**Hand-over after the visit to the disaster-response research group**

The group studies how a machine can work beside rescuers in damaged buildings. It wants a walking humanoid robot for its own experiments and its partner laboratories: 20 a year. Its technicians will assemble and repair the robots.

What they need:
- 32 powered body axes and two four-finger hands, because their controller and recorded motions assume them.
- Each hand carries 5 kg with the arm stretched out, 10 kg together. Typical loads are cases and bags with handles.
- At most 85 kg without its load.
- It walks through a doorway 700 mm wide and 2.0 m high.
- Walking at 1 m/s on the flat, and climbing steps and blocks of 150 mm with the full load.
- 4 hours on one charge at 500 W on average, from a 48 V supply. They already own chargers that give 54.6 V and 12 A.
- Their tools fit the hand's mounting, which follows ISO 9409-1-31.5-4-M5.
- In tests it hangs from a gantry on two slings with soft shackles, which are 12 mm thick where they pass an eye.
- An emergency stop with two independent channels. After a stop the legs and trunk must not fold up, and the computers must go on logging.
- No cables standing off the limbs, where rubble would catch them.
- A failed joint is exchanged in the laboratory without opening its gear.
- Use is in dry halls and yards. There is dust, but no rain.

The aim for parts is 120,000 euros a robot. There is no separate tooling budget, so whatever tools we need must pay for themselves within these quantities.

Layout, materials, processes and suppliers are ours to choose.

The designer's answer:

**What the legs must do**

I size at the brief's limits: 85 kg of robot and 10 kg of load, 932 N. The doorway leaves room for a standing height of 1,730 mm. Of that, the thigh takes 385 mm from hip to knee, the shin 455 and the ankle 70.

The 150 mm step is the hardest case for the knee. With one foot up, hip and ankle are 690 mm apart, the knee is bent by about 70° and stands 238 mm off the line between them. One leg then needs 932 N × 0.238 m = 222 N m. Speed comes from walking: at 1 m/s I allow 0.4 s for a swing in which the knee bends by 50° and straightens again. That is 250°/s on average and about 390°/s at its fastest.

At the ankle, the whole weight on the toe's edge, 168 mm ahead, gives 157 N m. At the hip, standing on one leg leaves everything but that leg, about 79 kg, with its centre some 0.1 m inboard of the roll axis: 78 N m.

In the arm, 5 kg at the knuckles is 782 mm from the shoulder, 38 N m. The arm's own 7.4 kg or so adds about 25. At the elbow the same load is at 486 mm, and the sum is about 31 N m.

**Twenty-nine joints from three drives**

A drive fitted to each joint would save some weight, but would give many sorts of gear, motor and board at 20 robots a year. I settle on three sizes, and three bought servos for the neck: 32 axes.

| Drive | Across, mm | Rated / peak, N m | Speed, °/s | Count |
|---|---|---|---|---|
| Small | 70 | 34 / 64 | 180 | 10 |
| Medium | 90 | 74 / 123 | 200 | 15 |
| Large | 112 | 96 / 233 | 400 | 4 |

All have a bought strain-wave unit, whose crossed-roller bearing carries the output, and a frameless motor. They share rotor bearings, lip seals and the bore of their hollow tubes. The large one has a ratio of 100:1. At the others' 160:1 its motor would turn at 10,700 rpm, and the gear's oil filling is for 7,000.

The large drive serves hip pitch and knee. On the knee's axis it would hang lower in the swinging leg, and its gear's bearing would take every footfall. I put it 136 mm higher, in the thigh, and work the shin through a link between two 42 mm levers. The knee turns on a 20 mm pin held on both sides. Equal levers keep the ratio at 1:1, but at both ends of travel the link lies only 22.5° off its lever, and peak torque pulls it with 233 / (0.042 × sin 22.5°) = 14.5 kN. So the link is steel, and both levers are forked over it.

One medium drive gives an ankle 123 N m at most, too little for the toe. Two of them, high in the shin, work a pair of rods: together for pitch, against each other for roll. That gives 246 N m in pitch, and the feet stay light. The waist uses the same scheme. At each hip, a 37 mm crank works a 55 mm lever, which raises the roll drive's 74 N m to 110 at mid-travel; mounted straight on the axis, it couldn't give 78 continuously.

The shoulder's first drive is 85 mm long. Outside the chest it would add 83 mm a side and make the robot about 698 mm wide, which fills the doorway. I sink it into the chest frame.

After a stop, spring-applied brakes hold the medium and large drives. The large one holds 2.4 N m × 100 = 240 N m, above its own peak. The small drives have none, which keeps them short.

**Frames, skins and leads**

Most frames are milled from 7075 aluminium. Castings or forgings would need tools that 20 robots don't repay. Milling asks for rounded inside corners, mostly of 6.5 mm, and for faces that a cutter reaches from a few sides. Steel goes where a small section carries much: the medium drives' cranks, pins, crosses, rods and the knee link. The long ankle rod is 9 mm thick and 347 mm between its balls, and buckles at about 5.5 kN. It carries 3.3 kN at mid-travel, and 4.7 kN with the foot at 45°.

Nearly forty different shells would mean nearly forty moulds, so I have them sintered in PA12, mostly with 2.2 mm walls, and screwed to the frames. The chest is longer than the bed of the machine I plan on, so its lower edge is a bonded skirt. It is open below: in a dry hall, two fans can draw air past the computers' fins, and a sealed chest would need a heat exchanger.

Power and CAN run from drive to drive, mostly through the tubes. The 12 mm bore passes a lead's plugs one after the other, so leads are finished on the bench.

The pack has to give 500 W × 4 h = 2 kWh. The 54.6 V chargers settle 13 cells in series. It slides into the chest from behind, between two decks, and is charged in place through a socket beside the stop button. Each chest side plate runs out into an eye with a 14 mm hole for the slings.

Each finger has two self-locking worm servos. A handle in three hooked fingers puts 16 N on each, about 34 mm from the knuckle: 0.55 N m, against 0.4 rated and 0.8 peak. The worm holds it without current.

**Building it and opening it again**

Each gear takes its output dowel first, before its wave generator goes in, because a later pressing force would pass through the crossed rollers. Two sunk screws then hold gear and housing together, so the drive is a closed unit before it enters its link. It goes in from the output's side and is screwed from behind.

Legs are built from the hip down, with the knee's link already pinned in its crank. The thigh hangs on a flange that is screwed to the yaw drive first, since the frame would cover those screws. The finished legs are hung on the pelvis; then come waist, chest, head and arms. Each limb's shells follow its frame. In service they mostly come off first, but at the shin the calf covers and the rods have to go before them.

**Against the brief**

- Axes and hands: met, 29 + 3 axes and two four-finger hands.
- 5 kg a hand: met at the shoulder with the load at the knuckles, 63 of 74 N m; not shown at the elbow, with 31 of 34. A load 60 mm further out uses up the elbow's rating, and a handle in hooked fingers already lies 36 mm out: 33 N m, on estimated weights. The forearm has to be weighed, and lightened if need be. The arm brackets, at an estimated 130 MPa, are to be tested. The knuckle servos pass their rating while they close; for how long they may, their maker has to say.
- 10 kg together: to be tested. With both arms stretched and the trunk leaning fully, I estimate 190 N m at the waist, about all it gives continuously at mid-travel.
- Mass: met, about 75 kg, and 77 with the larger pack.
- Doorway: met, 1,730 mm high and 532 mm wide over the elbows.
- 1 m/s: missed on a nearly empty pack, otherwise to be tested. The knee has its 400°/s, for the 390 needed, only at 48 V; a nearly empty pack gives less, so a faster motor winding has to be worked out.
- 150 mm step with load: to be tested; 222 of 233 N m leaves little for acceleration. It is over twice the rated 96, so the heat of many steps must be calculated.
- 4 hours: missed once the cells age; 2 kWh has no reserve, and needs dense cells. So that 80% still suffices, the pack needs 2 / 0.8 = 2.5 kWh, about 2 kg more; its fit has to be worked out.
- 48 V and charger: met, 13 × 4.2 V = 54.6 V, and a 20 A socket for the 12 A.
- Tool mounting and slings: met, with four M5 on a 31.5 mm circle, and 14 mm eyes for 12 mm shackles. All 932 N on one eye give the 17 mm strip ahead of it at most 932 × 39 / (8 × 17² / 6) = 94 MPa.
- Stop: missed. There are two channels, legs and trunk are braked and the computers stay on, unless the contactor welds; then the pack itself opens, and the computers go off. A second contactor in series, on the button's other contact, has to prevent that. Its place and its heavy leads have to be worked out: it is 38 mm across, and the shoulder drives leave 34 beside the first. The forearms sink, and a robot stopped in mid-step can topple as a whole, so the gantry stays. Away from it, both must open after a delay, still to be worked out and timed separately in each channel, in which the robot sets its foot down.
- Cables: missed at knee, ankle and knuckles, met elsewhere. Short loops at the first two are open from behind. An elastic gaiter has to cover each, and still let the knee fold; its cut has to be worked out and tried on a leg. Behind each knuckle a thin lead bows out some 5 mm, and needs a cover.
- Joint exchange: met; the gear stays closed. At the knee, a pressed pin has to be pulled for it.
- Dust: missed; the fans' air is unfiltered, and the skirt's opening needs a filter.
- Cost: not costed; the parts must be priced before release. Three shared drive sizes and shells without moulds serve it.

Two more things to watch. The ankle rod's margin against buckling falls to 1.2 at full pitch. It has to be 11 mm thick: 5.5 × (11/9)⁴ = 12.3 kN, over twice its load. Then it must also run further out, clear of the lower ankle drive, and its way has to be worked out: with the heel's balls 50 mm beside the foot's middle instead of 44, they strike the other foot when a leg turns, and a case in the hand. The waist's fork may see about 280 MPa at the drives' peak, by estimate, and needs a load test: 7075 yields near 500, and a break drops the trunk. Over very many cycles it endures only about 160, so the fork's life under walking loads has to be calculated too. Its legs are 15 mm thick at the root. With 12 mm they would see 340 MPa, 23 mm above the axis, where they would be 10.1 thick. Sideways bending grows with that height and falls with the thickness squared, so the worst place is now 11 mm up, just over the trunnions' heads, where they are 7.7 thick: 340 × (11 / 7.7²) / (23 / 10.1²) = 280.

The model below has no thicker ankle rod, no second contactor, no delay in the stop, no larger pack, no gaiters or knuckle covers, no dust filter and no faster knee winding yet. I hold its release for all of these.

design.py (build123d, millimetres) builds the pieces and their assembly, and ends with product, the parts list, where each made piece names the folder of its shop programs. Its other words: bodies: what moves as one, the first standing still; joins: how the copies of a body hold; joints: a tree, each at 0 in the pose drawn; loops: pins that close a linkage; couples: gears, screws, belts and cables; cables: drawn only; order: each copy with the way it comes from, and how far; show: about six seconds of the product at work; yearly: how many are made in a year; spec: the ratings, loads, sizes and flows of such a product; drives: what moves each axis; tools: tool points with their payload; balances: it walks, flies, swims or balances; tolerances: datums, sizes and fits that matter, by piece. Part 1 of 5:

FILE: design.py
"""Each link is drawn upright about its own joint: x forward, y to the robot's left, z up."""

import functools
import math
from collections import defaultdict, namedtuple

from build123d import *


X, Y, Z = Vector(1, 0, 0), Vector(0, 1, 0), Vector(0, 0, 1)
FLIP = Rot(180, 0, 0)

# ---- Skeleton
ANKLE_HEIGHT, SHIN, LOWER_THIGH, UPPER_THIGH = 70, 455, 202, 183
HIP_ROLL_Y, HIP_ROLL_Z, HIP_Y = 72, 25, 134  # from the pelvis barrel's axis
WAIST_YAW_Z, WAIST_Z = 146, 190
SHOULDER_Y, SHOULDER_Z = 208, 318  # from the waist's cross
NECK_X, NECK_YAW_Z, NECK_Z = -6, 364, 504
UPPER_ARM, ELBOW_DROP, ELBOW_AHEAD = 186, 110, 16
FOREARM, WRIST_DROP, WRIST = 160, 52, 122
FLANGE_Z, KNUCKLE_Z, FINGER_PITCH = -56, -152, 26
PROXIMAL, MIDDLE, DISTAL = 50, 28, 26

# At the ankles and the waist the controller keeps pitch and roll from reaching their ends together
RANGES = {"hip roll": (-20, 40), "hip pitch": (-115, 90), "hip yaw": (-120, 120), "knee": (0, 135), "ankle pitch": (-45, 45), "ankle roll": (-19.5, 19.5),
          "waist yaw": (-120, 120), "waist roll": (-20, 20), "waist pitch": (-15, 30), "neck yaw": (-90, 90), "neck pitch": (-30, 45), "neck roll": (-25, 25),
          "shoulder pitch": (-120, 120), "shoulder roll": (-15, 155), "arm yaw": (-105, 105), "elbow": (0, 135), "forearm roll": (-145, 118),
          "wrist deviation": (-40, 40), "wrist flexion": (-105, 105), "knuckle": (0, 90), "middle joint": (0, 90)}
STRIDE = {"hip roll": (4, -3), "hip pitch": (-44, -6), "knee": (59, 27), "ankle pitch": (-17, -21), "ankle roll": (-2, 3),
          "waist yaw": -9, "waist roll": 3, "waist pitch": 17,
          "shoulder pitch": (12, 3), "shoulder roll": (10.5, 5), "elbow": (40, 37), "wrist deviation": (4, 0)}
GRIP = {"right": (20, 55), "left": (45, 35)}  # knuckle and middle joint of the fingers
THUMB = {"right": (25, 65), "left": (55, 10)}

# ---- Screws: head diameter, head height, pitch and clearance hole of ISO 4762
Thread = namedtuple("Thread", "head high pitch clear")
METRIC = {2: Thread(3.8, 2, 0.4, 2.4), 2.5: Thread(4.5, 2.5, 0.45, 2.9), 3: Thread(5.5, 3, 0.5, 3.4), 4: Thread(7, 4, 0.7, 4.5), 5: Thread(8.5, 5, 0.8, 5.5), 6: Thread(10, 6, 1, 6.6), 8: Thread(13, 8, 1.25, 9)}
LEAD_IN = 0.4
PLAY, RUNNING, PRESS = 0.04, 0.03, 0.04  # on a diameter: slip fits and bonded seats, journals in bushes, and steel pins in aluminium
CLOSE, CLOSE_IN_JIG = 0.018, 0.025  # the position of dowel holes that work in pairs, reamed on the mill or in a jig
THRUST_PLACE = 0.02  # of a cross's four thrust faces, either way
ROOT = 6.5  # inside corners of milled links

# ---- Joint drives, along z with the output face at z = 0
Drive = namedtuple("Drive", "name gear ratio d length race race_w spline circle bolt flange ring out_circle out_bolt out_angles out_plate dowel "
                            "stator stator_w bore rotor_in rotor_w spigot can rim rim_in rim_h lead side_socket tube_socket bullet brake holds torque rated peak speed grams")
SIX, FOUR = (45, 90, 135, 225, 270, 315), (45, 135, 225, 315)
SMALL = Drive("Small", 20, 160, 70, 28, 46, 14, 51, 63, 3, 5, 7, 32, 4, FOUR, 6, 4,
              50, 16, 36, 30, 10, 56, 55, 51, 38, 7, 3.5, 23, 14, 2, 0, 0, 0.30, 34, 64, 180, (160, 125, 115, 25, 35, 62, 25))
MEDIUM = Drive("Medium", 25, 160, 90, 33, 60, 16, 64, 82, 4, 5, 8, 42, 5, SIX, 7, 5,
               69, 22, 50, 42, 13, 73, 74, 70, 57, 14, 3.5, 32.5, 18.5, 3.5, 56, 1.3, 0.66, 74, 123, 200, (290, 225, 220, 45, 60, 165, 55))
LARGE = Drive("Large", 32, 100, 112, 40, 78, 20, 82, 101, 5, 6, 9, 56, 6, SIX, 8, 6,
              85, 27, 62, 52, 16, 89, 91, 87, 69, 14, 5.5, 32.5, 18.5, 3.5, 68, 2.4, 1.39, 96, 233, 400, (550, 460, 460, 90, 120, 305, 95))
RING_ANGLES, GEAR_SCREW_ANGLES, GEAR_SCREW_GRIP = (30, 90, 150, 210, 270, 330), (0, 180), 2.3
COVER_ANGLES, LAND_W, LAND_H = (40, 140, 220, 320), 6, 3  # the board lies on four lands of the housing's rim
DOWEL_LENGTH = 10  # the output's dowel lies on +x; the seven other places of its circle are tapped
TUBE_D, TUBE_BORE, LINER_BORE = 14, 12, 11.6  # a lead's bullet plugs, 5.5 across at most, and its bus plug, 4 x 4.2, pass one after the other
TUBE_END, TUBE_BUSH_D, TUBE_BUSH_W = 13, 16, 5  # the seat of the output's disc, and the bush in the rotor shaft beside it
PILOT_D, PILOT_H, PILOT_SEAT = 16, 2.5, 4
SPIGOT_DEPTH, SPIGOT_PLAY = 2.5, 0.06  # of the bearing plate, in the gear and in the housing; more play than two turned faces of this size scatter
O_RING, O_RING_DEPTH, O_RING_ROOM, O_RING_EDGE = 1, 0.8, 1.5, 0.2  # its cord, and its rebate in the plate: squeezed by 20 %, filled to two thirds
SHAFT_BORE, SHAFT_END, SHAFT_FLAT, SHAFT_SHOULDER, SHAFT_KEY = 15, 19, 8.7, 22, 3.7
BEARING_BORE, BEARING_D, BEARING_W = 20, 27, 4  # 6704
BEARING_SEAT = BEARING_D + PLAY  # warm aluminium would let the outer rings creep, so they are bonded, under the wave washer's preload
SEAL_D, TUBE_SEAL_D, SEAL_W, SLEEVE_W = 25, 20, 3, 4.5  # the gear's room has a lip seal outside the rotor shaft and one inside it
REAR_WALL = 5
BRAKE_W, BRAKE_PADS = 10, (-14, -17)
NONIUS_D, NONIUS_T, NONIUS_R, NONIUS_GAP = 29.2, 2, 11.24, 1.4  # the output's disc, where its reader stands, and how far its face is under the board
POLE_RING, POLE_PAIRS, POLE_GAP = (30.6, 35), 10, 1.8  # the rotor's ring, round the output's disc
BOARD_T, BOARD_ROOM, COVER_WALL = 1.6, 4.5, 1.4
SIDE_SOCKET_Y, CAN_SOCKET, XT30_PIN, PLUG_LENGTH, SMALL_PLUG = 3, 12, 2.5, 10, 4  # beside each pair of poles stands a JST GH for the bus
Bullet = namedtuple("Bullet", "shroud pitch socket plug")  # a gold contact for each pole, keyed by its gender: the shroud's diameter, the poles' pitch, and the lengths of socket and plug
BULLETS = {2: Bullet(4, 4.5, 9.5, 7), 3.5: Bullet(5.5, 6, 13, 10)}  # 2 mm: 15 A, and 30 A in bursts; 3.5 mm: 30 A, and 60 A in bursts
GROMMET_HOLE, CHAIN_D, SENSOR_LEAD_D, BATTERY_LEAD_D = 12, 5, 2.5, 6.5
LEG_CORE, ARM_CORE, LIGHT_CORE, BUS_PAIR = 2.2, 1.5, 1.2, 1.3  # over the ETFE: 2, 0.75 and 0.25 square mm, and the twisted pair

# ---- Linkages
CRANK, CRANK_T, CRANK_BOSS, CRANK_BOSS_D, CRANK_SEAT = 37, 5, 7.5, 20, 12
KNEE_CRANK, KNEE_CRANK_T, KNEE_LEVER_ANGLE = 42, 5.5, 62.5
KNEE_LINK_W, KNEE_PRONG, KNEE_EYE, KNEE_THROAT = 10, 4.5, 10.5, 12.5  # crank and lever are forked over the link, which pulls 14.5 kN at most
KNEE_SEATS, KNEE_JOURNAL, KNEE_LEVER_SEAT = (11, 13), 12, 10  # a pin's seats in the inner and the outer prong
KNEE_PIN, KNEE_PIN_END, KNEE_PIN_HEAD = 20, 15, 3.5
HIP_LEVER, HIP_FORK, HIP_LINK, HIP_LINK_W = 55, 25.1, 82, 7  # the nut draws the fork 0.1 together, and then seats on its screw's shoulder
JOURNAL, PIN_HEAD, PIN_THREAD = 10, 1, 10  # the pins of the cranks and the crosses
BALL_D, BALL_W, EYE_D, EYE_W, ROD_END_REACH = 10, 6, 21, 4.4, 36  # rod end ISO 12240-4, series E, M6
STUD_BALL_D, STUD_H, STUD_THREAD = 14, 8, 9
BALL_Z, BALL_SOCKET, POST_R = 12, 2.5, 8
ROD_D, ROD_START = 9, 26
CROSS_L, CROSS_W, TRUNNION_L, TRUNNION_THREAD = 36, 22, 13, 6
BUSH_W, BUSH_FLANGE, SIDE_PLAY, END_PLAY, NUT_ROOM = 8, 1, 0.2, 0.05, 1.3
CROSS_SOCKET = TRUNNION_L - BUSH_W - 2 * SIDE_PLAY
TIP_LEVER = 5

# ---- Where the drives sit on their links
ROLL_DRIVE_X = 18  # in the pelvis, facing each other
PELVIS_TOP, SEAT_CIRCLE, SEAT_DOWELS = 54, 106, (-37.5, 37.5)
PITCH_DRIVE_Y, YAW_DRIVE_Z = -37, 5 - UPPER_THIGH
KNEE_DRIVE = (12, 39, -66)
CALF_X, CALF_Y, CALF_Z = 2, 41, (-108, -209)
HEEL, HEEL_BEAM_Z = (-37, 44), -10  # the beam between the heel posts ends under the trunnion's head
KNEE_BOLTS, KNEE_DOWELS = ((8, -40), (38, -32), (36, -55)), ((22, -33), (21, -51))
WAIST_DRIVE, WAIST_BALL, WAIST_CRANK_REST = (30, 47, 92), (49, 44), -15
WAIST_LEG_FLAT, WAIST_LEG_ROOT = 9, 15  # the legs of the waist's fork: how far over the axis they stay flat, and how thick they are at the root
SHOULDER_FACE, SHOULDER_DRIVE_X = 138, 39
ELBOW_DRIVE_Y, DEVIATION_DRIVE_Y, FLEXION_DRIVE_X = -42, -29, -33

# ---- Chest frame
FRAME_Y, FRAME_T, FRAME_BACK, FRAME_FRONT = 92, 8, -95, 82
DECK_T, SHELF_Z, DECK_Z, NECK_PLATE_Z = 6, 141, 256, 357
DECK_BOLTS, NECK_PLATE_BOLTS, BULKHEAD_BOLTS, BULKHEAD_DOWELS = (-80, -5, 62), (-45, 28), (55, 130), (63, 121)
BATTERY_BACK, BATTERY_FRONT, BATTERY_PLAY = -112, 98, 0.6
DECK_FRONT, STOP_LIP, STOP_LIP_Y = BATTERY_FRONT + 14, 8, (32, 54)  # the decks' lips, which stop the pack in a forward fall
HOIST_EYE, HOIST_R, HOIST_HOLE = (-125, 295), 13, 14  # on each side plate, for a sling's soft shackle
HOIST_DISH, HOIST_FLOOR = (18, 277, 323), -112  # round each eye in the chest's back: its half width, from, to; and its floor
PAD_Y, PAD_T, PAD_GAP = 57, 3, 2  # foam, squeezed by a third
COMPUTER_X, COMPUTER_EARS = 80, 61
POWER_BOARD, POWER_BOARD_X, POWER_HOLES, POWER_BUS_SOCKET = (60, 152), -80, (24, 70), 9.5  # a chain's bus socket stands ahead of its poles
POWER_SOCKETS = {"battery plus": (22, 38), "to contactor": (22, 11), "from contactor": (22, -11), "battery minus": (22, -30), "contactor coil": (11, 0),
                 "left arm": (6, 50), "left leg": (6, 60), "waist": (6, 70), "right arm": (6, -50), "right leg": (6, -60), "neck": (6, -70),
                 "vision computer": (5, 40), "real-time computer": (5, -40), "resistor": (7, -24), "battery gauge": (8, 29), "buses": (-19, 55),
                 "power button": (-25, 12), "stop button": (-19, -56), "left fan": (-26, 41), "right fan": (-26, -44), "charger": (22.2, 57)}
SUPPLY_BOARD, SUPPLY_HOLES, SERVO_SOCKETS, NECK_SOCKET, FEED_SOCKET = (68, 38), 29, (22.5, -7.5, -22.5, 7.5), (0, 12.5), (20, 9.8)
STANDOFF = 6
FRONT_SCREWS, BACK_SCREWS, HATCH_SCREW_Z, LUG = (152, 334), (268, 332), 202, 14
GUARD_T, GUARD_HALF, GUARD_Z, GUARD_SCREWS = 4, 102, (158, 246), (174, 230)
FAN, FAN_T, FAN_PITCH, FAN_X, FAN_Y, FAN_Z = 60, 15, 50, -118, 32, 316
STOP_X, STOP_Z, CHARGE_Y, CHARGE_SOCKET = -118, 98, 58, 24  # the charge socket stands beside the stop button
RESISTOR_AT, RESISTOR_HOLES = (64, 296), ((-10.7, -19.85), (10.7, 19.85))

# ---- Neck servos and finger servos
SERVO = (-52.5, 12.5, 20, 40)  # from, to, half width, depth
HORN_D, HORN_H, HORN_CIRCLE = 28, 7, 22
SERVO_HOLES = [(x, y) for x in (-44, -18) for y in (-12, 12)]
SHEET = 3
FINGER_SERVO, FINGER_SERVO_HOLES, HUB_HOLES = 34, (-13, -30), (-3, 3)
CHEEK_IN, CHEEK_OUT = 6.3, 9
PALM_Y, PALM_T, PALM_HALF, PALM_FOOT = 16, 4, 39, 10
THUMB_AT, THUMB_TURN = (52, 45), 30
HAND_BOARD_Z = -90

# ---- Skin. Rows: height, back, front, half width, back and front corner radii, and how far the front is drawn in
WALL, SEAM, GRIP_WALL = 2.2, 0.4, 2.5
THIGH_HALF, THIGH_TOP = 65, 76
UPPER_THIGH_ROWS = [(SEAM - UPPER_THIGH, -78, 87, THIGH_HALF, 16, 28), (-95, -80, 83, THIGH_HALF, 17, 24), (-30, -77, 77, THIGH_HALF, 20, 20), (0, -THIGH_TOP, THIGH_TOP, THIGH_HALF, 20, 20)]
LOWER_THIGH_ROWS = [(-230, -70, 50, THIGH_HALF, 8, 10), (-200, -76, 65, THIGH_HALF, 8, 17), (-140, -70, 88, THIGH_HALF, 9, 32), (-65, -73, 92, THIGH_HALF, 12, 33), (-SEAM, -78, 87, THIGH_HALF, 16, 28)]
SHIN_ROWS = [(-432, -19, 21, 24, 9, 11), (-400, -22, 26, 25, 10, 12), (-320, -33, 46, 31, 14, 18), (-235, -49, 66, 39, 16, 20), (-205, -51, 67, 40, 16, 20), (-160, -50, 63, 40, 16, 20),
             (-105, -50, 65, 41, 16, 20), (-62, -42, 68, 42, 14, 18), (-45, -36, 77, 42, 12, 16), (-33, -30, 78, 42, 10, 14)]
CALF_D, CALF_FACE, SHIN_SLANT = 102, 61, 30
FOOT_BACK, FOOT_FRONT, FOOT_HALF, FOOT_T, SOLE_T = -70, 168, 41, 9, 3
SENSOR_D, SENSOR_H, SENSOR_CIRCLE, SENSOR_BOLT, SENSOR_THREAD, ANKLE_BASE = 58, 18, 46, 5, 8, 8  # the sensor's range takes the ankle's peak torques
INSTEP_ROWS = [(-58, -40, 82, 33, 10, 26), (-36, -36, 66, 32, 10, 22), (-18, -30, 53, 24, 8, 15), (-3, -24, 43, 15, 6, 9)]
BARREL_D, BARREL_END, COLUMN_D, COLUMN_HOLE = 112, 106, 120, (8, 70, 80)  # the hole's diameter, angle and height
CHEST_ROWS = [(-52, -82, 103, 103, 30, 38, 18), (10, -95, 114, 111, 30, 36, 21), (90, -111, 122, 121, 28, 32, 24), (200, -126, 125, 131, 28, 28, 27), (290, -130, 124, 136, 28, 28, 29),
              (340, -128, 121, 136, 28, 28, 31), (357, -123, 114, 136, 30, 28, 35), (371, -114, 103, 134, 36, 30, 42), (381, -106, 93, 126, 44, 32, 44), (386, -100, 87, 112, 48, 32, 38), (388, -95, 83, 98, 48, 32, 30)]
SKIRT_Z = 15  # the chest's halves are longer than the printer's bed, so each has a bonded skirt
COLLAR_D, COLLAR_H, COLLAR_BLEND, BUTTON_D = 164, 5, 8, 28
DRUM_D, DRUM_HALF, FORK_HALF = 110, 38, 72
UPPER_ARM_ROWS = [(SEAM - UPPER_ARM, -55, 55, 55, 54, 54), (-135, -55, 55, 55, 54, 54), (-90, -59, 59, 55, 46, 46), (-45, -69, 69, 54, 18, 18), (-15, -FORK_HALF, FORK_HALF, 54, 7, 7), (0, -FORK_HALF, FORK_HALF, 54, 6, 6)]
ELBOW_ROWS = [(-ELBOW_DROP, -36, 56, 54, 12, 12), (-80, -48, 55, 54, 26, 22), (-45, -55, 55, 55, 46, 42), (-SEAM, -55, 55, 55, 54, 54)]
ELBOW_CAP_D, ELBOW_CAP_FACE, ELBOW_DRUM_D, ELBOW_DRUM_HALF = 100, 58, 94, 41
FOREARM_ROWS = [(-186, -67, 35, 51, 50, 50), (-115, -67, 35, 51, 50, 50), (-85, -65, 33, 48, 45, 45), (-55, -60, 32, 40, 32, 32), (-25, -53, 32, 39, 22, 22), (0, -45, 32, 39, 16, 16)]
WRIST_ROWS = [(-163, -32, 38, 25, 8, 10), (-156, -32.5, 39, 33, 8, 12), (-141, -32.5, 40, 38, 8, 13), (-86, -32.5, 40.5, 40, 11, 16), (-55, -37, 41, 42, 16, 19), (-20, -40, 41, 44, 20, 21),
              (0, -40, 40, 44, 20, 20), (20, -35, 35, 44, 18, 18), (32, -24, 24, 43, 13, 13)]
HEAD_BACK, BAND_X, FACE_X, VISOR_X = -112, 24, 78, 108
HEAD_ROWS = [(HEAD_BACK, -16, 68, 100, 28, 36), (-60, -24, 92, 113, 42, 50), (BAND_X, -32, 125, 123, 58, 70)]  # along x: bottom, top, half width, radii
BAND_ROWS = [HEAD_ROWS[-1], (FACE_X, -30, 126, 121, 58, 70)]
COWL_Z = (8, 54, 113)  # its rim, the top of its dome, the top of its sleeve
EYE_Y, EYE_Z, EYE_RING_D, EYE_GLASS_D = 52, 33, 92, 80

# ---- The first-aid case
CASE, CASE_R, CASE_DROP, GRIP_LENGTH, GRIP_D, GRIP_AHEAD = (418, 122, 322), 60, 38, 180, 18, 13


# ======== Drawing aids ========

def polar(radius, angle):
    return radius * math.cos(math.radians(angle)), radius * math.sin(math.radians(angle))


def circle_of(diameter, angles, z=0.0):
    """Places on a bolt circle."""
    return [Pos(*polar(diameter / 2, a), z) for a in angles]


def facing(at, axis, x=None):
    """A place whose z points along axis."""
    return Plane(at, z_dir=axis, x_dir=x or (Y if abs(Vector(axis).X) > 0.9 else X)).location


def turned(*corners):
    """The half section (radius, z) of a round piece; a third number chamfers that corner."""
    points = []
    for k, (r, z, *edge) in enumerate(corners):
        here = Vector(r, 0, z)
        neighbours = (corners[k - 1], corners[(k + 1) % len(corners)])
        points += [here + (Vector(n[0], 0, n[1]) - here).normalized() * edge[0] for n in neighbours] if edge else [here]
    return Face(Wire.make_polygon(points))


def outline(*corners):
    """A flat polygon; a third number rounds that corner."""
    spots, edges = [], []
    for k, (u, v, *radius) in enumerate(corners):
        here = Vector(u, v)
        a, b = ((Vector(*n[:2]) - here).normalized() for n in (corners[k - 1], corners[(k + 1) % len(corners)]))
        half, r = math.radians(a.get_angle(b)) / 2, sum(radius)
        spots.append((here + a * (r / math.tan(half)), here + (a + b).normalized() * (r / math.sin(half) - r), here + b * (r / math.tan(half))))
    for this, following in zip(spots, spots[1:] + spots[:1]):
        edges += [Edge.make_three_point_arc(*this)] if (this[0] - this[2]).length > 1e-6 else []
        edges += [Edge.make_line(this[2], following[0])] if (this[2] - following[0]).length > 1e-6 else []
    return Face(Wire(edges))


def belt(*circles):
    """The outline that runs anticlockwise round circles (u, v, r): outside them, or inside where r is negative; r = 0 is a corner."""
    normals, edges = [], []
    for (u, v, r), (s, t, q) in zip(circles, circles[1:] + circles[:1]):
        normals.append(math.degrees(math.atan2(t - v, s - u) - math.acos((r - q) / math.hypot(s - u, t - v))))
    on = lambda c, angle: Vector(c[0], c[1]) + Vector(*polar(c[2], angle))
    for k, c in enumerate(circles):
        start, end = normals[k - 1], normals[k]
        sweep = (end - start) % 360 if c[2] > 0 else -((start - end) % 360)
        edges += [Edge.make_three_point_arc(on(c, start), on(c, start + sweep / 2), on(c, end))] if c[2] else []
        edges.append(Edge.make_line(on(c, end), on(circles[(k + 1) % len(circles)], end)))
    return Face(Wire(edges))


def panel(u0, u1, v0, v1, r=0):
    return outline((u0, v0, r), (u1, v0, r), (u1, v1, r), (u0, v1, r))


def both_sides(*corners):
    """Corners and their mirror images across u = 0."""
    return [*corners, *((-u, *rest) for u, *rest in corners[::-1])]


def turned_over(corners):
    """Corners with u and v exchanged."""
    return [(v, u, *rest) for u, v, *rest in corners]


def laid(axis, level, sketch):
    """A sketch across an axis: its u and v are y and z across X, x and z across Y, x and y across Z."""
    return Pos(axis * level) * ((Plane.YZ if axis == X else Plane.XZ if axis == Y else Plane.XY) * sketch)


def along(axis, a, b, sketch, mode=Mode.ADD):
    """Extrudes a sketch from a to b."""
    extrude(laid(axis, a, sketch), amount=b - a, dir=axis, mode=mode)


def prism(axis, a, b, sketch):
    """A tool body, as along() would extrude it."""
    return Solid.extrude(laid(axis, a, sketch), axis * (b - a))


def spot(axis, level, u, v):
    """The point of a sketch that lies across an axis, at a level along it."""
    return Vector(level, u, v) if axis.X else Vector(u, level, v) if axis.Y else Vector(u, v, level)


def spots(out, level, points):
    """Places on a face that looks toward out."""
    return [facing(spot(out, level, u, v), out) for u, v, *_ in points]


def rod(d, a, b, axis=Z, at=(0, 0, 0)):
    """A round body from a to b along an axis."""
    return Solid.make_cylinder(d / 2, abs(b - a), Plane(Vector(at) + Vector(axis) * min(a, b), z_dir=axis))


def puck(d, a, b, edge, axis=Z, at=(0, 0, 0)):
    body = rod(d, a, b, axis, at)
    return body.fillet(edge, body.edges().filter_by(GeomType.CIRCLE))


def slab(x0, x1, y0, y1, z0, z1):
    return Solid.make_box(abs(x1 - x0), abs(y1 - y0), abs(z1 - z0), Plane((min(x0, x1), min(y0, y1), min(z0, z1))))


def drilled(d, depth):
    """A plain hole from z = 0 down."""
    return rod(d, -depth, 0)


def tapped(size, depth, pitches=2.5):
    """A blind thread from z = 0 down, with its core hole so many pitches deeper."""
    core, end = (size - METRIC[size].pitch) / 2, depth + pitches * METRIC[size].pitch
    return Solid.revolve(turned((0, 0), (size / 2, 0), (size / 2, -depth), (core, -depth), (core, -end), (0, -end - core * math.tan(math.radians(20)))), 360, Axis.Z)


def reamed(d, depth):
    """A blind dowel hole from z = 0 down, with the point of its pilot drill."""
    core = d / 2 - 0.1
    return Solid.revolve(turned((0, 0), (d / 2, 0), (d / 2, -depth), (core, -depth), (core, -depth - 1), (0, -depth - 1 - core * math.tan(math.radians(20)))), 360, Axis.Z)


def bored(d, depth):
    """A seat from z = 0 down, with its lead-in."""
    return Solid.revolve(turned((0, 0), (d / 2 + LEAD_IN, 0), (d / 2, -LEAD_IN), (d / 2, -depth), (0, -depth)), 360, Axis.Z)


def countersunk(size, depth):
    """A clearance hole for ISO 10642, from the face at z = 0 down."""
    head, clear = 1.12 * size, METRIC[size].clear / 2
    return Solid.revolve(turned((0, 0), (head, 0), (clear, clear - head), (clear, -depth), (0, -depth)), 360, Axis.Z)


def counterbored(size, grip, sunk):
    """A clearance hole from the head's seat at z = 0 down through grip, with room for the head above."""
    t = METRIC[size]
    wide = math.ceil(2 * t.head + 1) / 2
    return Solid.revolve(turned((0, sunk), (wide / 2, sunk), (wide / 2, 0), (t.clear / 2, 0), (t.clear / 2, -grip), (0, -grip)), 360, Axis.Z)


def cut(tool, places=(Pos(),)):
    """Takes a tool body, or a list of them, out of the part that is being built, once at each place."""
    add([place * body for place in places for body in (tool if isinstance(tool, list) else [tool])], mode=Mode.SUBTRACT)


def flatted(d, flat, a, b):
    """A round body with one flat toward +x."""
    return rod(d, a, b) & slab(-d, flat, -d, d, a, b)


def section(z, back, front, half, r_back, r_front, lean=0.0):
    """A row of the skin as a closed curve: flats joined by round corners."""
    side = [(back, half, r_back), *([((back + front) / 2, half, (front - back) / 6)] if lean else []), (front, half - lean, r_front)]
    corners = [(Vector(x, y, z), r) for x, y, r in side] + [(Vector(x, -y, z), r) for x, y, r in side[::-1]]
    bends = [(p + (corners[k - 1][0] - p).normalized() * r, p, p + (corners[(k + 1) % len(corners)][0] - p).normalized() * r) for k, (p, r) in enumerate(corners)]
    return Wire([edge for this, following in zip(bends, bends[1:] + bends[:1])
                 for edge in (Edge.make_bezier(*this, weights=[1, math.sqrt(0.5), 1]), Edge.make_line(this[2], following[0]))])


def even(rows):
    """Rows at even steps, on curves that pass through the given ones and never overshoot them."""
    steps = [math.hypot(b[0] - a[0], max(abs(v - u) for u, v in zip(a[1:4], b[1:4]))) for a, b in zip(rows, rows[1:])]
    rates = [[(v - u) / h for u, v in zip(a, b)] for a, b, h in zip(rows, rows[1:], steps)]
    slopes = [rates[0], *([2 * p * q / (p + q) if p * q > 0 else 0 for p, q in zip(a, b)] for a, b in zip(rates, rates[1:])), rates[-1]]
    out, count = [], max(round(sum(steps) / 14), 6)
    for i in range(count):
        s, k = i * sum(steps) / (count - 1), 0
        while k < len(steps) - 1 and s > steps[k]:
            s, k = s - steps[k], k + 1
        t, h = s / steps[k], steps[k]
        out.append([(1 + 2 * t) * (1 - t) ** 2 * a + t * (1 - t) ** 2 * h * p + t * t * (3 - 2 * t) * b + t * t * (t - 1) * h * q
                    for a, b, p, q in zip(rows[k], rows[k + 1], slopes[k], slopes[k + 1])])
    return out


def hull(rows, wall=0.0, ends=(0, 0), at=Plane.XY):
    """A smooth body through rows. With a wall, the room inside it; ends moves its first and last row inward (a closed end) or outward (an open one)."""
    first, last = rows[0][0], rows[-1][0]
    moved = lambda z: z + (ends[0] * (last - z) - ends[1] * (z - first)) / (last - first)
    return Solid.make_loft([at * section(moved(z), back + wall, front - wall, half - wall, r_back - wall, r_front - wall, *lean)
                            for z, back, front, half, r_back, r_front, *lean in even(rows)])


# ======== Standard parts ========

@functools.cache
def make_screw(size, length):
    t = METRIC[size]
    with BuildPart() as screw:
        revolve(turned((0, -length), (size / 2, -length, 0.12 * size), (size / 2, 0), (t.head / 2, 0), (t.head / 2, t.high, 0.08 * size), (0, t.high)), Axis.Z)
        with BuildSketch(Plane.XY.offset(t.high)):
            RegularPolygon(0.4 * size, 6, major_radius=False)
        extrude(amount=-0.55 * size, mode=Mode.SUBTRACT)
    return screw.part


@functools.cache
def make_dowel(d, length):
    with BuildPart() as dowel:
        revolve(turned((0, 0), (d / 2, 0, 0.1 * d), (d / 2, length, 0.1 * d), (0, length)), Axis.Z)
    return dowel.part


@functools.cache
def make_ring(bore, outside, width):
    """A bearing ring, seal, washer or bush, standing on z = 0."""
    with BuildPart() as ring:
        revolve(turned((bore / 2, 0), (outside / 2, 0), (outside / 2, width), (bore / 2, width)), Axis.Z)
    return ring.part


def make_o_ring(bore):
    with BuildPart() as ring:
        Torus((bore + O_RING) / 2, O_RING / 2)
    return ring.part


@functools.cache
def make_countersunk_screw(size, length):
    with BuildPart() as screw:
        revolve(turned((0, -length), (size / 2, -length, 0.1 * size), (size / 2, -0.62 * size), (1.12 * size, 0), (0, 0)), Axis.Z)
        with BuildSketch():
            RegularPolygon(0.3 * size, 6, major_radius=False)
        extrude(amount=-0.44 * size, mode=Mode.SUBTRACT)
    return screw.part


@functools.cache
def make_tapping_screw(length, size=2.9):
    r, head, high = size / 2, 0.95 * size, 0.83 * size
    with BuildPart() as screw:
        revolve(turned((0, -length), (0.2 * r, -length), (r, 0.8 * size - length), (r, 0), (head, 0), (head, 0.6 * high), (0.66 * head, high), (0, high)), Axis.Z)
        cut(slab(-r, r, -0.2 * r, 0.2 * r, 0.45 * high, high), [Pos(), Rot(0, 0, 90)])
    return screw.part


@functools.cache
def make_shoulder_screw(size, length, d, shoulder, head, high):
    """A socket screw whose thread starts at z = 0."""
    key = max(size, d - 2) / 2
    with BuildPart() as screw:
        neck = [(d / 2, 0), (d / 2, shoulder)] if shoulder else []
        revolve(turned((0, -length), (size / 2, -length, 0.1 * size), (size / 2, 0), *neck, (head / 2, shoulder), (head / 2, shoulder + high, 0.2 * high), (0, shoulder + high)), Axis.Z)
        with BuildSketch(Plane.XY.offset(shoulder + high)):
            RegularPolygon(key / 2, 6, major_radius=False)
        extrude(amount=-0.8 * key, mode=Mode.SUBTRACT)
    return screw.part


@functools.cache
def make_nut(size, flats, high):
    with BuildPart() as nut:
        with BuildSketch():
            RegularPolygon(flats / 2, 6, major_radius=False)
            Circle(size / 2, mode=Mode.SUBTRACT)
        extrude(amount=high)
    return nut.part


def make_hexagon_bolt(size, length, flats, high):
    with BuildPart() as bolt:
        with BuildSketch():
            RegularPolygon(flats / 2, 6, major_radius=False)
        extrude(amount=high)
        revolve(turned((0, -length), (size / 2, -length, 0.12 * size), (size / 2, 0), (0, 0)), Axis.Z)
    return bolt.part


@functools.cache
def make_lock_nut(size, flats, body, high):
    """ISO 7040, with its nylon ring."""
    with BuildPart() as nut:
        add(make_nut(size, flats, body))
        revolve(turned((size / 2, body), (0.47 * flats, body), (0.4 * flats, high), (size / 2, high)), Axis.Z)
    return nut.part


@functools.cache
def make_flanged_bush(bore, length):
    """The flange lies on z = 0, the sleeve below it."""
    wall = 1 if bore < 20 else 1.5
    with BuildPart() as bush:
        revolve(turned((bore / 2, -length), (bore / 2 + wall, -length, 0.3), (bore / 2 + wall, 0), (bore / 2 + 3 + wall, 0), (bore / 2 + 3 + wall, wall), (bore / 2, wall)), Axis.Z)
    return bush.part


def rod_end(ball):
    """The eye lies about z, its M6 shank points along -x."""
    with BuildPart() as end:
        add([rod(EYE_D, -EYE_W / 2, EYE_W / 2), rod(6, -ROD_END_REACH, -EYE_D / 2 - 1, X), slab(-EYE_D / 2 - 1, -9, -3.2, 3.2, -EYE_W / 2, EYE_W / 2)])
        Sphere(ball / 2 + 0.03, mode=Mode.SUBTRACT)
    return end.part


def make_rod_end_ball():
    with BuildPart() as ball:
        Sphere(BALL_D / 2)
        add(slab(-10, 10, -10, 10, -BALL_W / 2, BALL_W / 2), mode=Mode.INTERSECT)
        cut(rod(6, -10, 10))
    return ball.part


def make_ball_stud():
    """The ball's centre is the origin; its collar bears on the post, and a key goes into its top."""
    with BuildPart() as stud:
        Sphere(STUD_BALL_D / 2)
        revolve(turned((0, 0), (4, 0), (4, 1.2 - STUD_H), (6.5, 1.2 - STUD_H), (6.5, -STUD_H), (4, -STUD_H), (4, -STUD_H - STUD_THREAD, 0.8), (0, -STUD_H - STUD_THREAD)), Axis.Z)
        cut(slab(-10, 10, -10, 10, 5.5, 10))
        with BuildSketch(Plane.XY.offset(5.5)):
            RegularPolygon(2.5, 6, major_radius=False)
        extrude(amount=-4, mode=Mode.SUBTRACT)
    return stud.part


def make_snap_bush(hole, bore, length):
    """Lines a cable's hole: its lip lies on z = 0, its sleeve below."""
    with BuildPart() as bush:
        revolve(turned((bore / 2, -length), (hole / 2, -length, 0.3), (hole / 2, 0), (hole / 2 + 1, 0), (hole / 2 + 1, 0.7), (bore / 2, 0.7, 0.5)), Axis.Z)
    return bush.part


def make_cable_clip(d):
    """Stuck on z = 0; it grips a cable that runs along x."""
    with BuildPart() as clip:
        along(X, -5, 5, outline(*both_sides((d / 2 + 2.2, 0), (d / 2 + 2.2, 1), (d / 2 + 1, 1), (d / 2 + 1, d + 2.5, 2))))
        cut([rod(d, -5, 5, X, (0, 0, d / 2 + 1.2)), slab(-5, 5, -0.3 * d, 0.3 * d, d / 2 + 1.2, d + 2.5)])
    return clip.part


# ======== Joint drives ========

def seat_z(d):
    """The face of the housing's flange that a link's ring bears on."""
    return -d.length - d.flange


def wall_z(d):
    """The floor of the motor's room."""
    return -d.length - 3.5 - d.stator_w


def board_z(d):
    return wall_z(d) - REAR_WALL - d.rim_h


def back_z(d):
    return board_z(d) - BOARD_T - BOARD_ROOM - COVER_WALL


def rotor_z(d):
    """The front face of the magnet ring."""
    return -d.length - 3 - (d.stator_w - d.rotor_w) / 2


def cover_circle(d):
    return (d.rim + d.rim_in) / 2


def bus_socket(d):
    """How far the bus's socket stands beside the two poles at the tube's end."""
    return BULLETS[d.bullet].pitch + 4


def o_ring_bore(d):
    return d.spigot - 2 * O_RING_ROOM


def lead_hole(d):
    return d.lead + 0.3


def lead_radius(d):
    """Where the motor's leads pass the rim, just inside the stator's shoulder."""
    return (d.stator - lead_hole(d)) / 2 - 1.1


def brake_screws(d, z=7):
    """In the brake's coordinates."""
    return circle_of(d.brake - 7, [-a for a in RING_ANGLES[::2]], z)


def gear_screws(d, z):
    return [p * FLIP for p in circle_of(d.circle, GEAR_SCREW_ANGLES, z)]


def bearing_outer_ring(d):
    middle = -1 - d.race_w / 2
    with BuildPart() as ring:
        revolve(turned((d.race / 2 + 0.1, -1), (d.d / 2, -1, 0.5), (d.d / 2, -1 - d.race_w), (d.race / 2 + 0.1, -1 - d.race_w),
                       (d.race / 2 + 0.1, middle - 3.6), (d.race / 2 + 3.7, middle), (d.race / 2 + 0.1, middle + 3.6)), Axis.Z)
    return ring.part


def bearing_inner_ring(d):
    middle = -1 - d.race_w / 2
    with BuildPart() as ring:
        revolve(turned((PILOT_D / 2, 0, LEAD_IN), (d.race / 2, 0, 0.5), (d.race / 2, middle + 3.6), (d.race / 2 + 3.6, middle), (d.race / 2, middle - 3.6), (d.race / 2, -d.race_w),
                       (d.race / 4, -d.race_w), (d.race / 4, -d.race_w - 2), (TUBE_D / 2 + 0.1, -d.race_w - 2), (TUBE_D / 2 + 0.1, -PILOT_SEAT), (PILOT_D / 2, -PILOT_SEAT)), Axis.Z)
        cut(drilled(d.out_bolt, 12), circle_of(d.out_circle, range(45, 360, 45)))
        cut(drilled(d.dowel, DOWEL_LENGTH / 2), circle_of(d.out_circle, [0]))
    return ring.part


def flexspline(d):
    top, rim = -d.race_w - 2, 3 - d.length
    with BuildPart() as cup:
        revolve(turned((TUBE_D / 2 + 0.25, top), (d.spline / 2, top), (d.spline / 2, rim), (d.spline / 2 - 1, rim), (d.spline / 2 - 1, top - 1), (TUBE_D / 2 + 0.25, top - 1)), Axis.Z)
    return cup.part


def circular_spline(d):
    top, r = -1 - d.race_w, d.spline / 2
    with BuildPart() as ring:
        revolve(turned((r + 1.5, top), (d.d / 2, top), (d.d / 2, -d.length, 0.5), (d.spigot / 2, -d.length, LEAD_IN), (d.spigot / 2, SPIGOT_DEPTH - d.length),
                       (r + 0.1, SPIGOT_DEPTH - d.length), (r + 0.1, top - 4), (r + 1.5, top - 4)), Axis.Z)
        cut(drilled(d.bolt, 2.5 * d.bolt + 2), [p * FLIP for p in circle_of(d.circle, RING_ANGLES, -d.length)])
        cut(drilled(2.5, 8), gear_screws(d, -d.length))
    return ring.part


def wave_generator(d):
    """Its hub is keyed on the rotor shaft, and holds the seal that runs on the cable tube."""
    low, r, hub = 3 - d.length, d.spline / 2 - 1.1, TUBE_SEAL_D / 2 + 2.5
    with BuildPart() as cam:
        revolve(turned((0, low), (r, low), (r, low + 6), (r - 5, low + 6), (r - 5, low + 3), (hub, low + 3), (hub, low + 4 + SEAL_W), (TUBE_SEAL_D / 2, low + 4 + SEAL_W), (TUBE_SEAL_D / 2, low + 4), (0, low + 4)), Axis.Z)
        cut(flatted(SHAFT_END, SHAFT_FLAT + PLAY, low, low + 4))
    return cam.part


def stator(d):
    top, r, slots = -d.length - 3, d.stator / 2 - PLAY / 2, 18
    end = top - d.stator_w
    with BuildPart() as part:
        revolve(turned((d.bore / 2 + 1, top, 1), (r - 1.5, top, 1), (r - 1.5, top - 4), (r, top - 4), (r, end + 4), (r - 1.5, end + 4), (r - 1.5, end, 1), (d.bore / 2 + 1, end, 1),
                       (d.bore / 2 + 1, end + 4), (d.bore / 2, end + 4), (d.bore / 2, top - 4), (d.bore / 2 + 1, top - 4)), Axis.Z)
        cut(slab(d.bore / 2 - 1, r - 3, -0.6, 0.6, end, top), [Rot(0, 0, (k + 0.5) * 360 / slots) for k in range(slots)])
    return part.part


def magnet_ring(d):
    return make_ring(d.rotor_in, d.bore - 1, d.rotor_w)


def housing(d):
    """Two sunk screws hold the gear on it; its rim is relieved between the board's lands."""
    front, wall, back, r = -d.length, wall_z(d), wall_z(d) - REAR_WALL, d.stator / 2
    lands = [Rot(0, 0, a) * slab(0, d.rim, -LAND_W / 2, LAND_W / 2, board_z(d), back) for a in COVER_ANGLES]
    with BuildPart() as part:
        revolve(turned((d.spigot / 2, front, LEAD_IN), (d.d / 2, front, LEAD_IN), (d.d / 2, seat_z(d), LEAD_IN), (d.can / 2 - PLAY / 2, seat_z(d)), (d.can / 2 - PLAY / 2, back + 1, LEAD_IN),
                       (d.rim / 2, back + 1), (d.rim / 2, board_z(d), LEAD_IN), (d.rim_in / 2, board_z(d), LEAD_IN), (d.rim_in / 2, back), (SEAL_D / 2, back), (SEAL_D / 2, wall - BEARING_W),
                       (BEARING_SEAT / 2, wall - BEARING_W), (BEARING_SEAT / 2, wall, LEAD_IN), (r - 1, wall), (r - 1, wall + 4.5), (r, wall + 4.5), (r, front - SPIGOT_DEPTH, LEAD_IN), (d.spigot / 2, front - SPIGOT_DEPTH)), Axis.Z)
        cut(rod(d.can, board_z(d), board_z(d) + LAND_H).cut(*lands).solids())
        cut(drilled(METRIC[d.bolt].clear, d.flange), circle_of(d.circle, RING_ANGLES, front))
        cut(counterbored(2.5, GEAR_SCREW_GRIP, d.flange - GEAR_SCREW_GRIP), gear_screws(d, front - GEAR_SCREW_GRIP))
        cut(tapped(2.5, 6), [p * FLIP for p in circle_of(cover_circle(d), COVER_ANGLES, board_z(d))])
        cut(drilled(lead_hole(d), wall - board_z(d)), [Pos(0, -lead_radius(d), wall)])
        if d.brake:
            cut(drilled(2.5, REAR_WALL), [Pos(0, 0, back) * FLIP * p for p in brake_screws(d, 0)])
    return part.part


def bearing_plate(d):
    """Centres the gear on the housing, and holds the front rotor bearing and the lip seal. The O-ring in its rebate seals the gear's room, and presses the plate on its seat."""
    front, back, r, rebate = SPIGOT_DEPTH - d.length, -SPIGOT_DEPTH - d.length, (d.spigot - SPIGOT_PLAY) / 2, o_ring_bore(d) / 2
    with BuildPart() as plate:
        revolve(turned((SEAL_D / 2, front, LEAD_IN), (rebate, front, 0.15), (rebate, front - O_RING_DEPTH), (r, front - O_RING_DEPTH, O_RING_EDGE), (r, back, LEAD_IN), (15, back), (15, back - 2.5),
                       (BEARING_SEAT / 2, back - 2.5, LEAD_IN), (BEARING_SEAT / 2, back + 1), (SEAL_D / 2, back + 1)), Axis.Z)
    return plate.part


def shaft_end_z(d):
    return board_z(d) + NONIUS_GAP + 3.5


def rotor_shaft(d):
    """The front stub takes the seal's steel sleeve and the wave generator, the rear one the brake's hub, the encoder ring and the cable tube's bush."""
    nose, collar, rear, end = 3 - d.length + SHAFT_KEY, -d.length - 1.5 - BEARING_W, wall_z(d) + 0.5, shaft_end_z(d)
    a, b, seat = min(rotor_z(d), collar - 1), rotor_z(d) - d.rotor_w, d.rotor_in / 2 - PLAY / 2
    journal, stub = (BEARING_BORE + 0.01) / 2, SHAFT_END / 2 - PLAY / 2  # journals m5
    with BuildPart() as shaft:
        revolve(turned((SHAFT_BORE / 2, nose), (stub, nose, LEAD_IN), (stub, collar + BEARING_W), (journal, collar + BEARING_W, 0.2), (journal, collar), (SHAFT_SHOULDER / 2, collar), (SHAFT_SHOULDER / 2, a),
                       (seat, a, LEAD_IN), (seat, b), (seat + 1, b), (seat + 1, b - 1.5), (SHAFT_SHOULDER / 2, b - 1.5), (SHAFT_SHOULDER / 2, rear), (journal, rear),
                       (journal, rear - REAR_WALL, 0.2), (stub, rear - REAR_WALL), (stub, end, LEAD_IN),
                       (TUBE_BUSH_D / 2, end, 0.2), (TUBE_BUSH_D / 2, end + TUBE_BUSH_W), (SHAFT_BORE / 2, end + TUBE_BUSH_W)), Axis.Z)
        cut(slab(SHAFT_FLAT, 12, -12, 12, nose - SHAFT_KEY, nose))
        if d.brake:
            cut(slab(SHAFT_FLAT, 12, -12, 12, end, rear - REAR_WALL - 1))
    return shaft.part


def tube_end_z(d):
    return board_z(d) + 1


def cable_tube(d):
    """Pilots the next link, guides the cable, and carries the output's angle back to the board: its disc is bonded against the shoulder at the rear end.
    Of steel, hard-chromed for the seal and the bush that run on it."""
    pilot, shank, seat, shoulder = (PILOT_D - PLAY) / 2, (TUBE_D - RUNNING) / 2, (TUBE_END - RUNNING) / 2, board_z(d) + NONIUS_GAP + NONIUS_T
    with BuildPart() as tube:
        revolve(turned((TUBE_BORE / 2, PILOT_H, 0.8), (pilot, PILOT_H, LEAD_IN), (pilot, -PILOT_SEAT, 0.2), (shank, -PILOT_SEAT), (shank, shoulder, 0.1), (seat, shoulder),
                       (seat, tube_end_z(d), 0.15), (TUBE_BORE / 2, tube_end_z(d), 0.15)), Axis.Z)
    return tube.part


def brake(d):
    """Stands on the housing's rear wall, with z pointing away from the motor."""
    r = d.brake / 2
    with BuildPart() as part:
        revolve(turned((14.5, 0), (r, 0), (r, BRAKE_W, 0.5), (17, BRAKE_W), (17, BRAKE_W - 1.5), (14.5, BRAKE_W - 1.5), (14.5, 3.6), (r - 7, 3.6), (r - 7, 1.4), (14.5, 1.4)), Axis.Z)
        cut(counterbored(2.5, 7, 3), brake_screws(d))
    return part.part

def brake_disc(d):
    r = d.brake / 2 - 7.5
    with BuildPart() as disc:
        revolve(turned((0, 0.5), (12.5, 0.5), (12.5, 1.5), (r, 1.5), (r, 3.5), (12.5, 3.5), (12.5, 4.5), (0, 4.5)), Axis.Z)
        cut(flatted(SHAFT_END, SHAFT_FLAT + PLAY, 0, 5))
    return disc.part


def make_rotor_encoder_ring():
    """A steel cup on the end of the rotor shaft at z = 0; it reaches round the output's disc, and its magnet track faces the board."""
    inner, outer, top = POLE_RING[0] / 2, POLE_RING[1] / 2, NONIUS_GAP + 3.5 - POLE_GAP
    with BuildPart() as ring:
        revolve(turned((SHAFT_END / 2, -2.5), (11, -2.5), (11, -0.6), (inner + 1, -0.6), (inner + 1, top - 1.7), (outer, top - 1.7), (outer, top), (inner, top), (inner, 0.4), (8, 0.4), (8, 0), (SHAFT_END / 2, 0)), Axis.Z)
    return ring.part


def driver_board(d):
    """Stands on the housing's rim, with z pointing away from the motor."""
    with BuildPart() as board:
        with BuildSketch():
            Circle(d.rim / 2)
            Circle(TUBE_D / 2 + 0.5, mode=Mode.SUBTRACT)
            with Locations(*circle_of(cover_circle(d), COVER_ANGLES)):
                Circle(1.35, mode=Mode.SUBTRACT)
            with Locations((0, lead_radius(d))):
                Circle(lead_hole(d) / 2, mode=Mode.SUBTRACT)
        extrude(amount=BOARD_T)
    return board.part


def drive_cover(d):
    """In the board's coordinates: its bosses hold the board down, and it is open over each socket and its plug, so that these are mated with the cover on.
    Its skirt passes the link's ring with 0.6 a side."""
    r, top, skirt, poles = d.rim / 2 + 0.2, BOARD_T + BOARD_ROOM, -LAND_H - 0.6, BULLETS[d.bullet]
    screws = circle_of(cover_circle(d), COVER_ANGLES, BOARD_T)
    openings = [panel(-poles.pitch - 1, bus_socket(d) + 4, -d.tube_socket - poles.socket - 1, 0, 1)]
    if d is SMALL:
        openings += [panel(d.side_socket - 9, r + 2, -9.5, 9.5, 1)]
    else:
        beside = (SIDE_SOCKET_Y - CAN_SOCKET - 5, SIDE_SOCKET_Y + poles.pitch + 1)
        openings += [panel(*sorted((side * (d.side_socket - poles.socket - 1), side * (r + 2))), *beside, 1) for side in (1, -1)]
    with BuildPart() as cover:
        revolve(turned((9, top), (r, top), (r, skirt, 0.3), (r + 1.2, skirt), (r + 1.2, top + COVER_WALL, 0.8), (9, top + COVER_WALL)), Axis.Z)
        add([p * rod(7.8, 0, BOARD_ROOM) for p in screws])
        cut(counterbored(2.5, 4, 4), [p * Pos(0, 0, 3.4) for p in screws])
        for opening in openings:
            along(Z, BOARD_T, top + COVER_WALL, opening, Mode.SUBTRACT)
    return cover.part


def ring_holes(d, thickness=None):
    """The bore and bolt holes of a link's ring, in the drive's coordinates."""
    top, deep = seat_z(d), thickness or d.ring
    return [Pos(0, 0, top) * bored(d.can, deep), *(p * drilled(METRIC[d.bolt].clear, deep) for p in circle_of(d.circle, RING_ANGLES, top))]


def output_holes(d, thickness=None, angles=None, flush=False):
    """The pilot bore, bolt holes and dowel hole of a plate on a drive's output, in the drive's coordinates."""
    top = thickness or d.out_plate
    bolt = countersunk(d.out_bolt, top) if flush else drilled(METRIC[d.out_bolt].clear, top)
    return [FLIP * bored(PILOT_D, 1), FLIP * reamed(PILOT_D, top + 1), Pos(d.out_circle / 2, 0, 0) * FLIP * reamed(d.dowel, top + 1), *(p * bolt for p in circle_of(d.out_circle, angles or d.out_angles, top))]


def make_small_housing():
    return housing(SMALL)


def make_small_bearing_plate():
    return bearing_plate(SMALL)


def make_small_rotor_shaft():
    return rotor_shaft(SMALL)


def make_small_cable_tube():
    return cable_tube(SMALL)


def make_medium_housing():
    return housing(MEDIUM)


def make_medium_bearing_plate():
    return bearing_plate(MEDIUM)


def make_medium_rotor_shaft():
    return rotor_shaft(MEDIUM)


def make_medium_cable_tube():
    return cable_tube(MEDIUM)


def make_large_housing():
    return housing(LARGE)


def make_large_bearing_plate():
    return bearing_plate(LARGE)


def make_large_rotor_shaft():
    return rotor_shaft(LARGE)


def make_large_cable_tube():
    return cable_tube(LARGE)


def make_small_driver_board():
    return driver_board(SMALL)


def make_small_drive_cover():
    return drive_cover(SMALL)


def make_medium_driver_board():
    return driver_board(MEDIUM)


def make_medium_drive_cover():
    return drive_cover(MEDIUM)


def make_large_driver_board():
    return driver_board(LARGE)


def make_large_drive_cover():
    return drive_cover(LARGE)


# ======== Pelvis and legs: the frames under the shells ========
# A drive's place on a link has its output face at the origin and z pointing out of it.

ROLL_DRIVE = facing((ROLL_DRIVE_X, 0, 0), -X, -Z)
WAIST_YAW_DRIVE = facing((0, 0, WAIST_YAW_Z), Z)
PITCH_DRIVE = facing((0, PITCH_DRIVE_Y, 0), -Y, X)
PITCH_OUTPUT = facing((0, HIP_Y + PITCH_DRIVE_Y - HIP_ROLL_Y, -HIP_ROLL_Z), -Y, (1, 0, -1))
YAW_DRIVE = facing((0, 0, YAW_DRIVE_Z), -Z, Y)
YAW_OUTPUT = facing((0, 0, YAW_DRIVE_Z + UPPER_THIGH), -Z, X)
THIGH_FLANGE_T, THIGH_FOOT_T, THIGH_FOOT_X, THIGH_FOOT_Y, THIGH_FOOT_R = 8, 6.5, (-26, 45), (-22.5, 30.5), 7  # the foot's bolts pass the knee's hub, and a spanner reaches them beside the knee's drive
THIGH_FOOT_Z = YAW_OUTPUT.position.Z - THIGH_FLANGE_T
THIGH_BOLTS = [(x, y) for x in THIGH_FOOT_X for y in THIGH_FOOT_Y]
THIGH_DOWELS = [(x + side * 12, y) for x, y, side in zip(THIGH_FOOT_X, THIGH_FOOT_Y[::-1], (1, -1))]
KNEE_DRIVE_PLACE = facing(KNEE_DRIVE, Y, X)
CALF_DRIVES = [facing((CALF_X, side * CALF_Y, z), Y * side, -X) for side, z in zip((1, -1), CALF_Z)]
PELVIS_X = ROLL_DRIVE_X - seat_z(MEDIUM)
HIP_LINK_X = ROLL_DRIVE_X - CRANK_BOSS
KNEE_LINK_Y = KNEE_DRIVE[1] + KNEE_CRANK_T
KNEE_SLOT = KNEE_LINK_W + 2 * SIDE_PLAY
KNEE_FORK_Y = KNEE_LINK_Y + KNEE_SLOT + KNEE_PRONG
HIP_SLOT = HIP_LINK_W + 2 * SIDE_PLAY
HIP_FORK_X = HIP_LINK_X - (HIP_SLOT + HIP_FORK) / 2
FORK_BOLTS = (45, 90, 135, 180, 225, 270)  # on a large drive's output, where a fork stands over the last place
KNEE_HUB, KNEE_CHEEK, SHIN_HALF, SHIN_WEB = 27.5, 38, 8, CALF_Y + seat_z(MEDIUM)
CALF_POCKET, CREST_HALF, CREST_Z = MEDIUM.d / 2 + 1.5, 23, (-50, -95, -225, -300)  # the crest begins, is full, thins and ends
CHEEK_Y = KNEE_HUB + 1.6
THIGH_RIM_Y, THIGH_WALL = 24, 6  # how far the thigh frame's walls reach, and how thick they are
FORK_IN, PILLOW_IN = (size / 2 + END_PLAY + BUSH_FLANGE for size in (CROSS_W, CROSS_L))
FORK_OUT, PILLOW_OUT = FORK_IN + BUSH_W - BUSH_FLANGE, PILLOW_IN + BUSH_W - BUSH_FLANGE
SENSOR_Z = SOLE_T + FOOT_T - ANKLE_HEIGHT
PELVIS_COVER_SCREWS = ((-44, 41), (44, 41))
IMU_HOLES = ((5, 53.5), (13, 49.5))
UPPER_THIGH_SCREWS = both_sides((46, -86))
LOWER_THIGH_SCREWS = ((-40, -14), (6, -142))
CALF_MIDDLE = sum(CALF_Z) / 2
SHIN_SCREWS = ((10, -285), (1, -385), (-37, CALF_MIDDLE))
CALF_SCREWS = [(CALF_X + 8, CALF_MIDDLE - side * 2.5) for side in (1, -1)]
SHIN_WAY = (36, CALF_MIDDLE)
INSTEP_SCREWS = ((48, -13), (48, 13))


def make_pelvis_plate():
    """Holds one hip roll drive, and an ear for each hip's shaft; the two plates meet under the waist seat."""
    outer, half = PELVIS_X + MEDIUM.ring, SEAT_CIRCLE / 2 + 4.5
    with BuildPart() as plate:
        along(X, PELVIS_X, outer, belt((0, 0, 46), (HIP_ROLL_Y, HIP_ROLL_Z, 13), (half + 8.5, PELVIS_TOP - 4, -8.5), (half, PELVIS_TOP, 0), (-half, PELVIS_TOP, 0),
                                       (-half - 8.5, PELVIS_TOP - 4, -8.5), (-HIP_ROLL_Y, HIP_ROLL_Z, 13)))
        along(X, SIDE_PLAY, PELVIS_X, panel(-half, half, PELVIS_TOP - 8, PELVIS_TOP))
        cut(rod(90, PELVIS_TOP - 8, PELVIS_TOP))
        cut(ring_holes(MEDIUM), [ROLL_DRIVE])
        cut(bored(12, MEDIUM.ring), spots(X, outer, both_sides((HIP_ROLL_Y, HIP_ROLL_Z))))
        cut(drilled(3, MEDIUM.ring), spots(X, outer, PELVIS_COVER_SCREWS))
        cut(drilled(4, 8), circle_of(SEAT_CIRCLE, (-55, -20, 20, 55), PELVIS_TOP))
        cut(drilled(5, 8), circle_of(SEAT_CIRCLE, SEAT_DOWELS, PELVIS_TOP))
        cut(drilled(2, 8), spots(Z, PELVIS_TOP, IMU_HOLES))
    return plate.part


SEAT_BOLTS = (-55, -20, 20, 55, 125, 160, 200, 235)


def make_waist_seat():
    """Its four dowel holes set the two pelvis plates in line."""
    top, rim = WAIST_YAW_Z + seat_z(MEDIUM), SEAT_CIRCLE / 2 + 4.5
    with BuildPart() as seat:
        revolve(turned((45.5, PELVIS_TOP, LEAD_IN), (rim, PELVIS_TOP, LEAD_IN), (rim, PELVIS_TOP + 5, LEAD_IN), (48.5, PELVIS_TOP + 5), (48.5, top, LEAD_IN),
                       (30, top), (30, top - MEDIUM.ring), (45.5, top - MEDIUM.ring)), Axis.Z)
        cut(ring_holes(MEDIUM), [WAIST_YAW_DRIVE])
        cut(drilled(METRIC[4].clear, 5), circle_of(SEAT_CIRCLE, SEAT_BOLTS, PELVIS_TOP + 5))
        cut(drilled(5, 5), circle_of(SEAT_CIRCLE, [a + turn for a in SEAT_DOWELS for turn in (0, 180)], PELVIS_TOP + 5))
    return seat.part


def make_inertial_unit():
    with BuildPart() as unit:
        along(Z, PELVIS_TOP - 15, PELVIS_TOP - 8, panel(1, 17, 41, 57, 1.5))
        cut(drilled(METRIC[2].clear, 7), spots(Z, PELVIS_TOP - 8, IMU_HOLES))
    return unit.part


def pin_seat(d, length):
    """A reamed seat from z = 0 up, with room for the pin's head."""
    return [rod(d, 0, length), rod(d + 3, 0, PIN_HEAD)]


def crank_pin(nose, top, hole):
    """Pressed into its steel crank from behind, up to its head; its nose stands proud."""
    tight = (CRANK_SEAT + PRESS) / 2
    with BuildPart() as pin:
        revolve(turned((0, 0), (CRANK_SEAT / 2 + 1.25, 0), (CRANK_SEAT / 2 + 1.25, PIN_HEAD), (tight, PIN_HEAD), (tight, CRANK_BOSS, LEAD_IN), (nose / 2, CRANK_BOSS), (nose / 2, top, LEAD_IN), (0, top)), Axis.Z)
        cut(hole, [Pos(0, 0, top)])
    return pin.part


def make_ball_seat():
    """The rod end's ball is clamped on its nose by a fitted screw, whose shoulder goes on into a reamed socket."""
    top, pilot = BALL_Z - BALL_W / 2, BALL_SOCKET + 0.6
    return crank_pin(9.5, top, [drilled(6, BALL_SOCKET), drilled(5.8, pilot), drilled(5, top)])


def make_hip_crank_pin():
    """Its thread is short, so that the journal's root is solid."""
    return crank_pin(JOURNAL - RUNNING, CRANK_BOSS + HIP_SLOT, tapped(4, 5.5))


def knee_link_pin(seat):
    """Pressed into both prongs from outside, until its journal's shoulder, at z = 0, meets the inner one; the thread is for pulling it."""
    (inner, outer), journal, top = ((d + PRESS) / 2 for d in KNEE_SEATS), (KNEE_JOURNAL - RUNNING) / 2, KNEE_SLOT + KNEE_PRONG
    with BuildPart() as pin:
        revolve(turned((0, -seat), (inner, -seat, LEAD_IN), (inner, 0), (journal, 0), (journal, KNEE_SLOT), (outer, KNEE_SLOT, 0.3), (outer, top, LEAD_IN), (0, top)), Axis.Z)
        cut(tapped(4, 5), [Pos(0, 0, top)])
    return pin.part


def make_knee_crank_pin():
    return knee_link_pin(KNEE_CRANK_T)


def make_knee_lever_pin():
    return knee_link_pin(KNEE_LEVER_SEAT)


def make_crank():
    """On a medium drive's output: at the hips' roll, the waist and the ankles. Of steel, which grips the pin harder than aluminium would: a rod loads it with up to 4.7 kN."""
    with BuildPart() as crank:
        along(Z, 0, CRANK_T, belt((0, 0, 28), (CRANK, 0, CRANK_BOSS_D / 2)))
        add(rod(CRANK_BOSS_D - 1, 0, CRANK_BOSS, at=(CRANK, 0, 0)))
        cut(output_holes(MEDIUM, CRANK_T, flush=True))
        cut(pin_seat(CRANK_SEAT, CRANK_BOSS), [Pos(CRANK, 0, 0)])
    return crank.part


def link(length, width, journal, r):
    with BuildPart() as part:
        along(Z, 0, width, belt((0, 0, r), (length, 0, r)))
        along(Z, width - 3, width, belt((r + 7, 0, r - 4), (length - r - 7, 0, r - 4)), Mode.SUBTRACT)
        cut(bored(journal + 2, width), [Pos(0, 0, width), Pos(length, 0, width)])
    return part.part


def make_hip_link():
    return link(HIP_LINK, HIP_LINK_W, JOURNAL, 9.5)


def knee_link_length():
    return math.hypot(KNEE_DRIVE[0], LOWER_THIGH + KNEE_DRIVE[2])
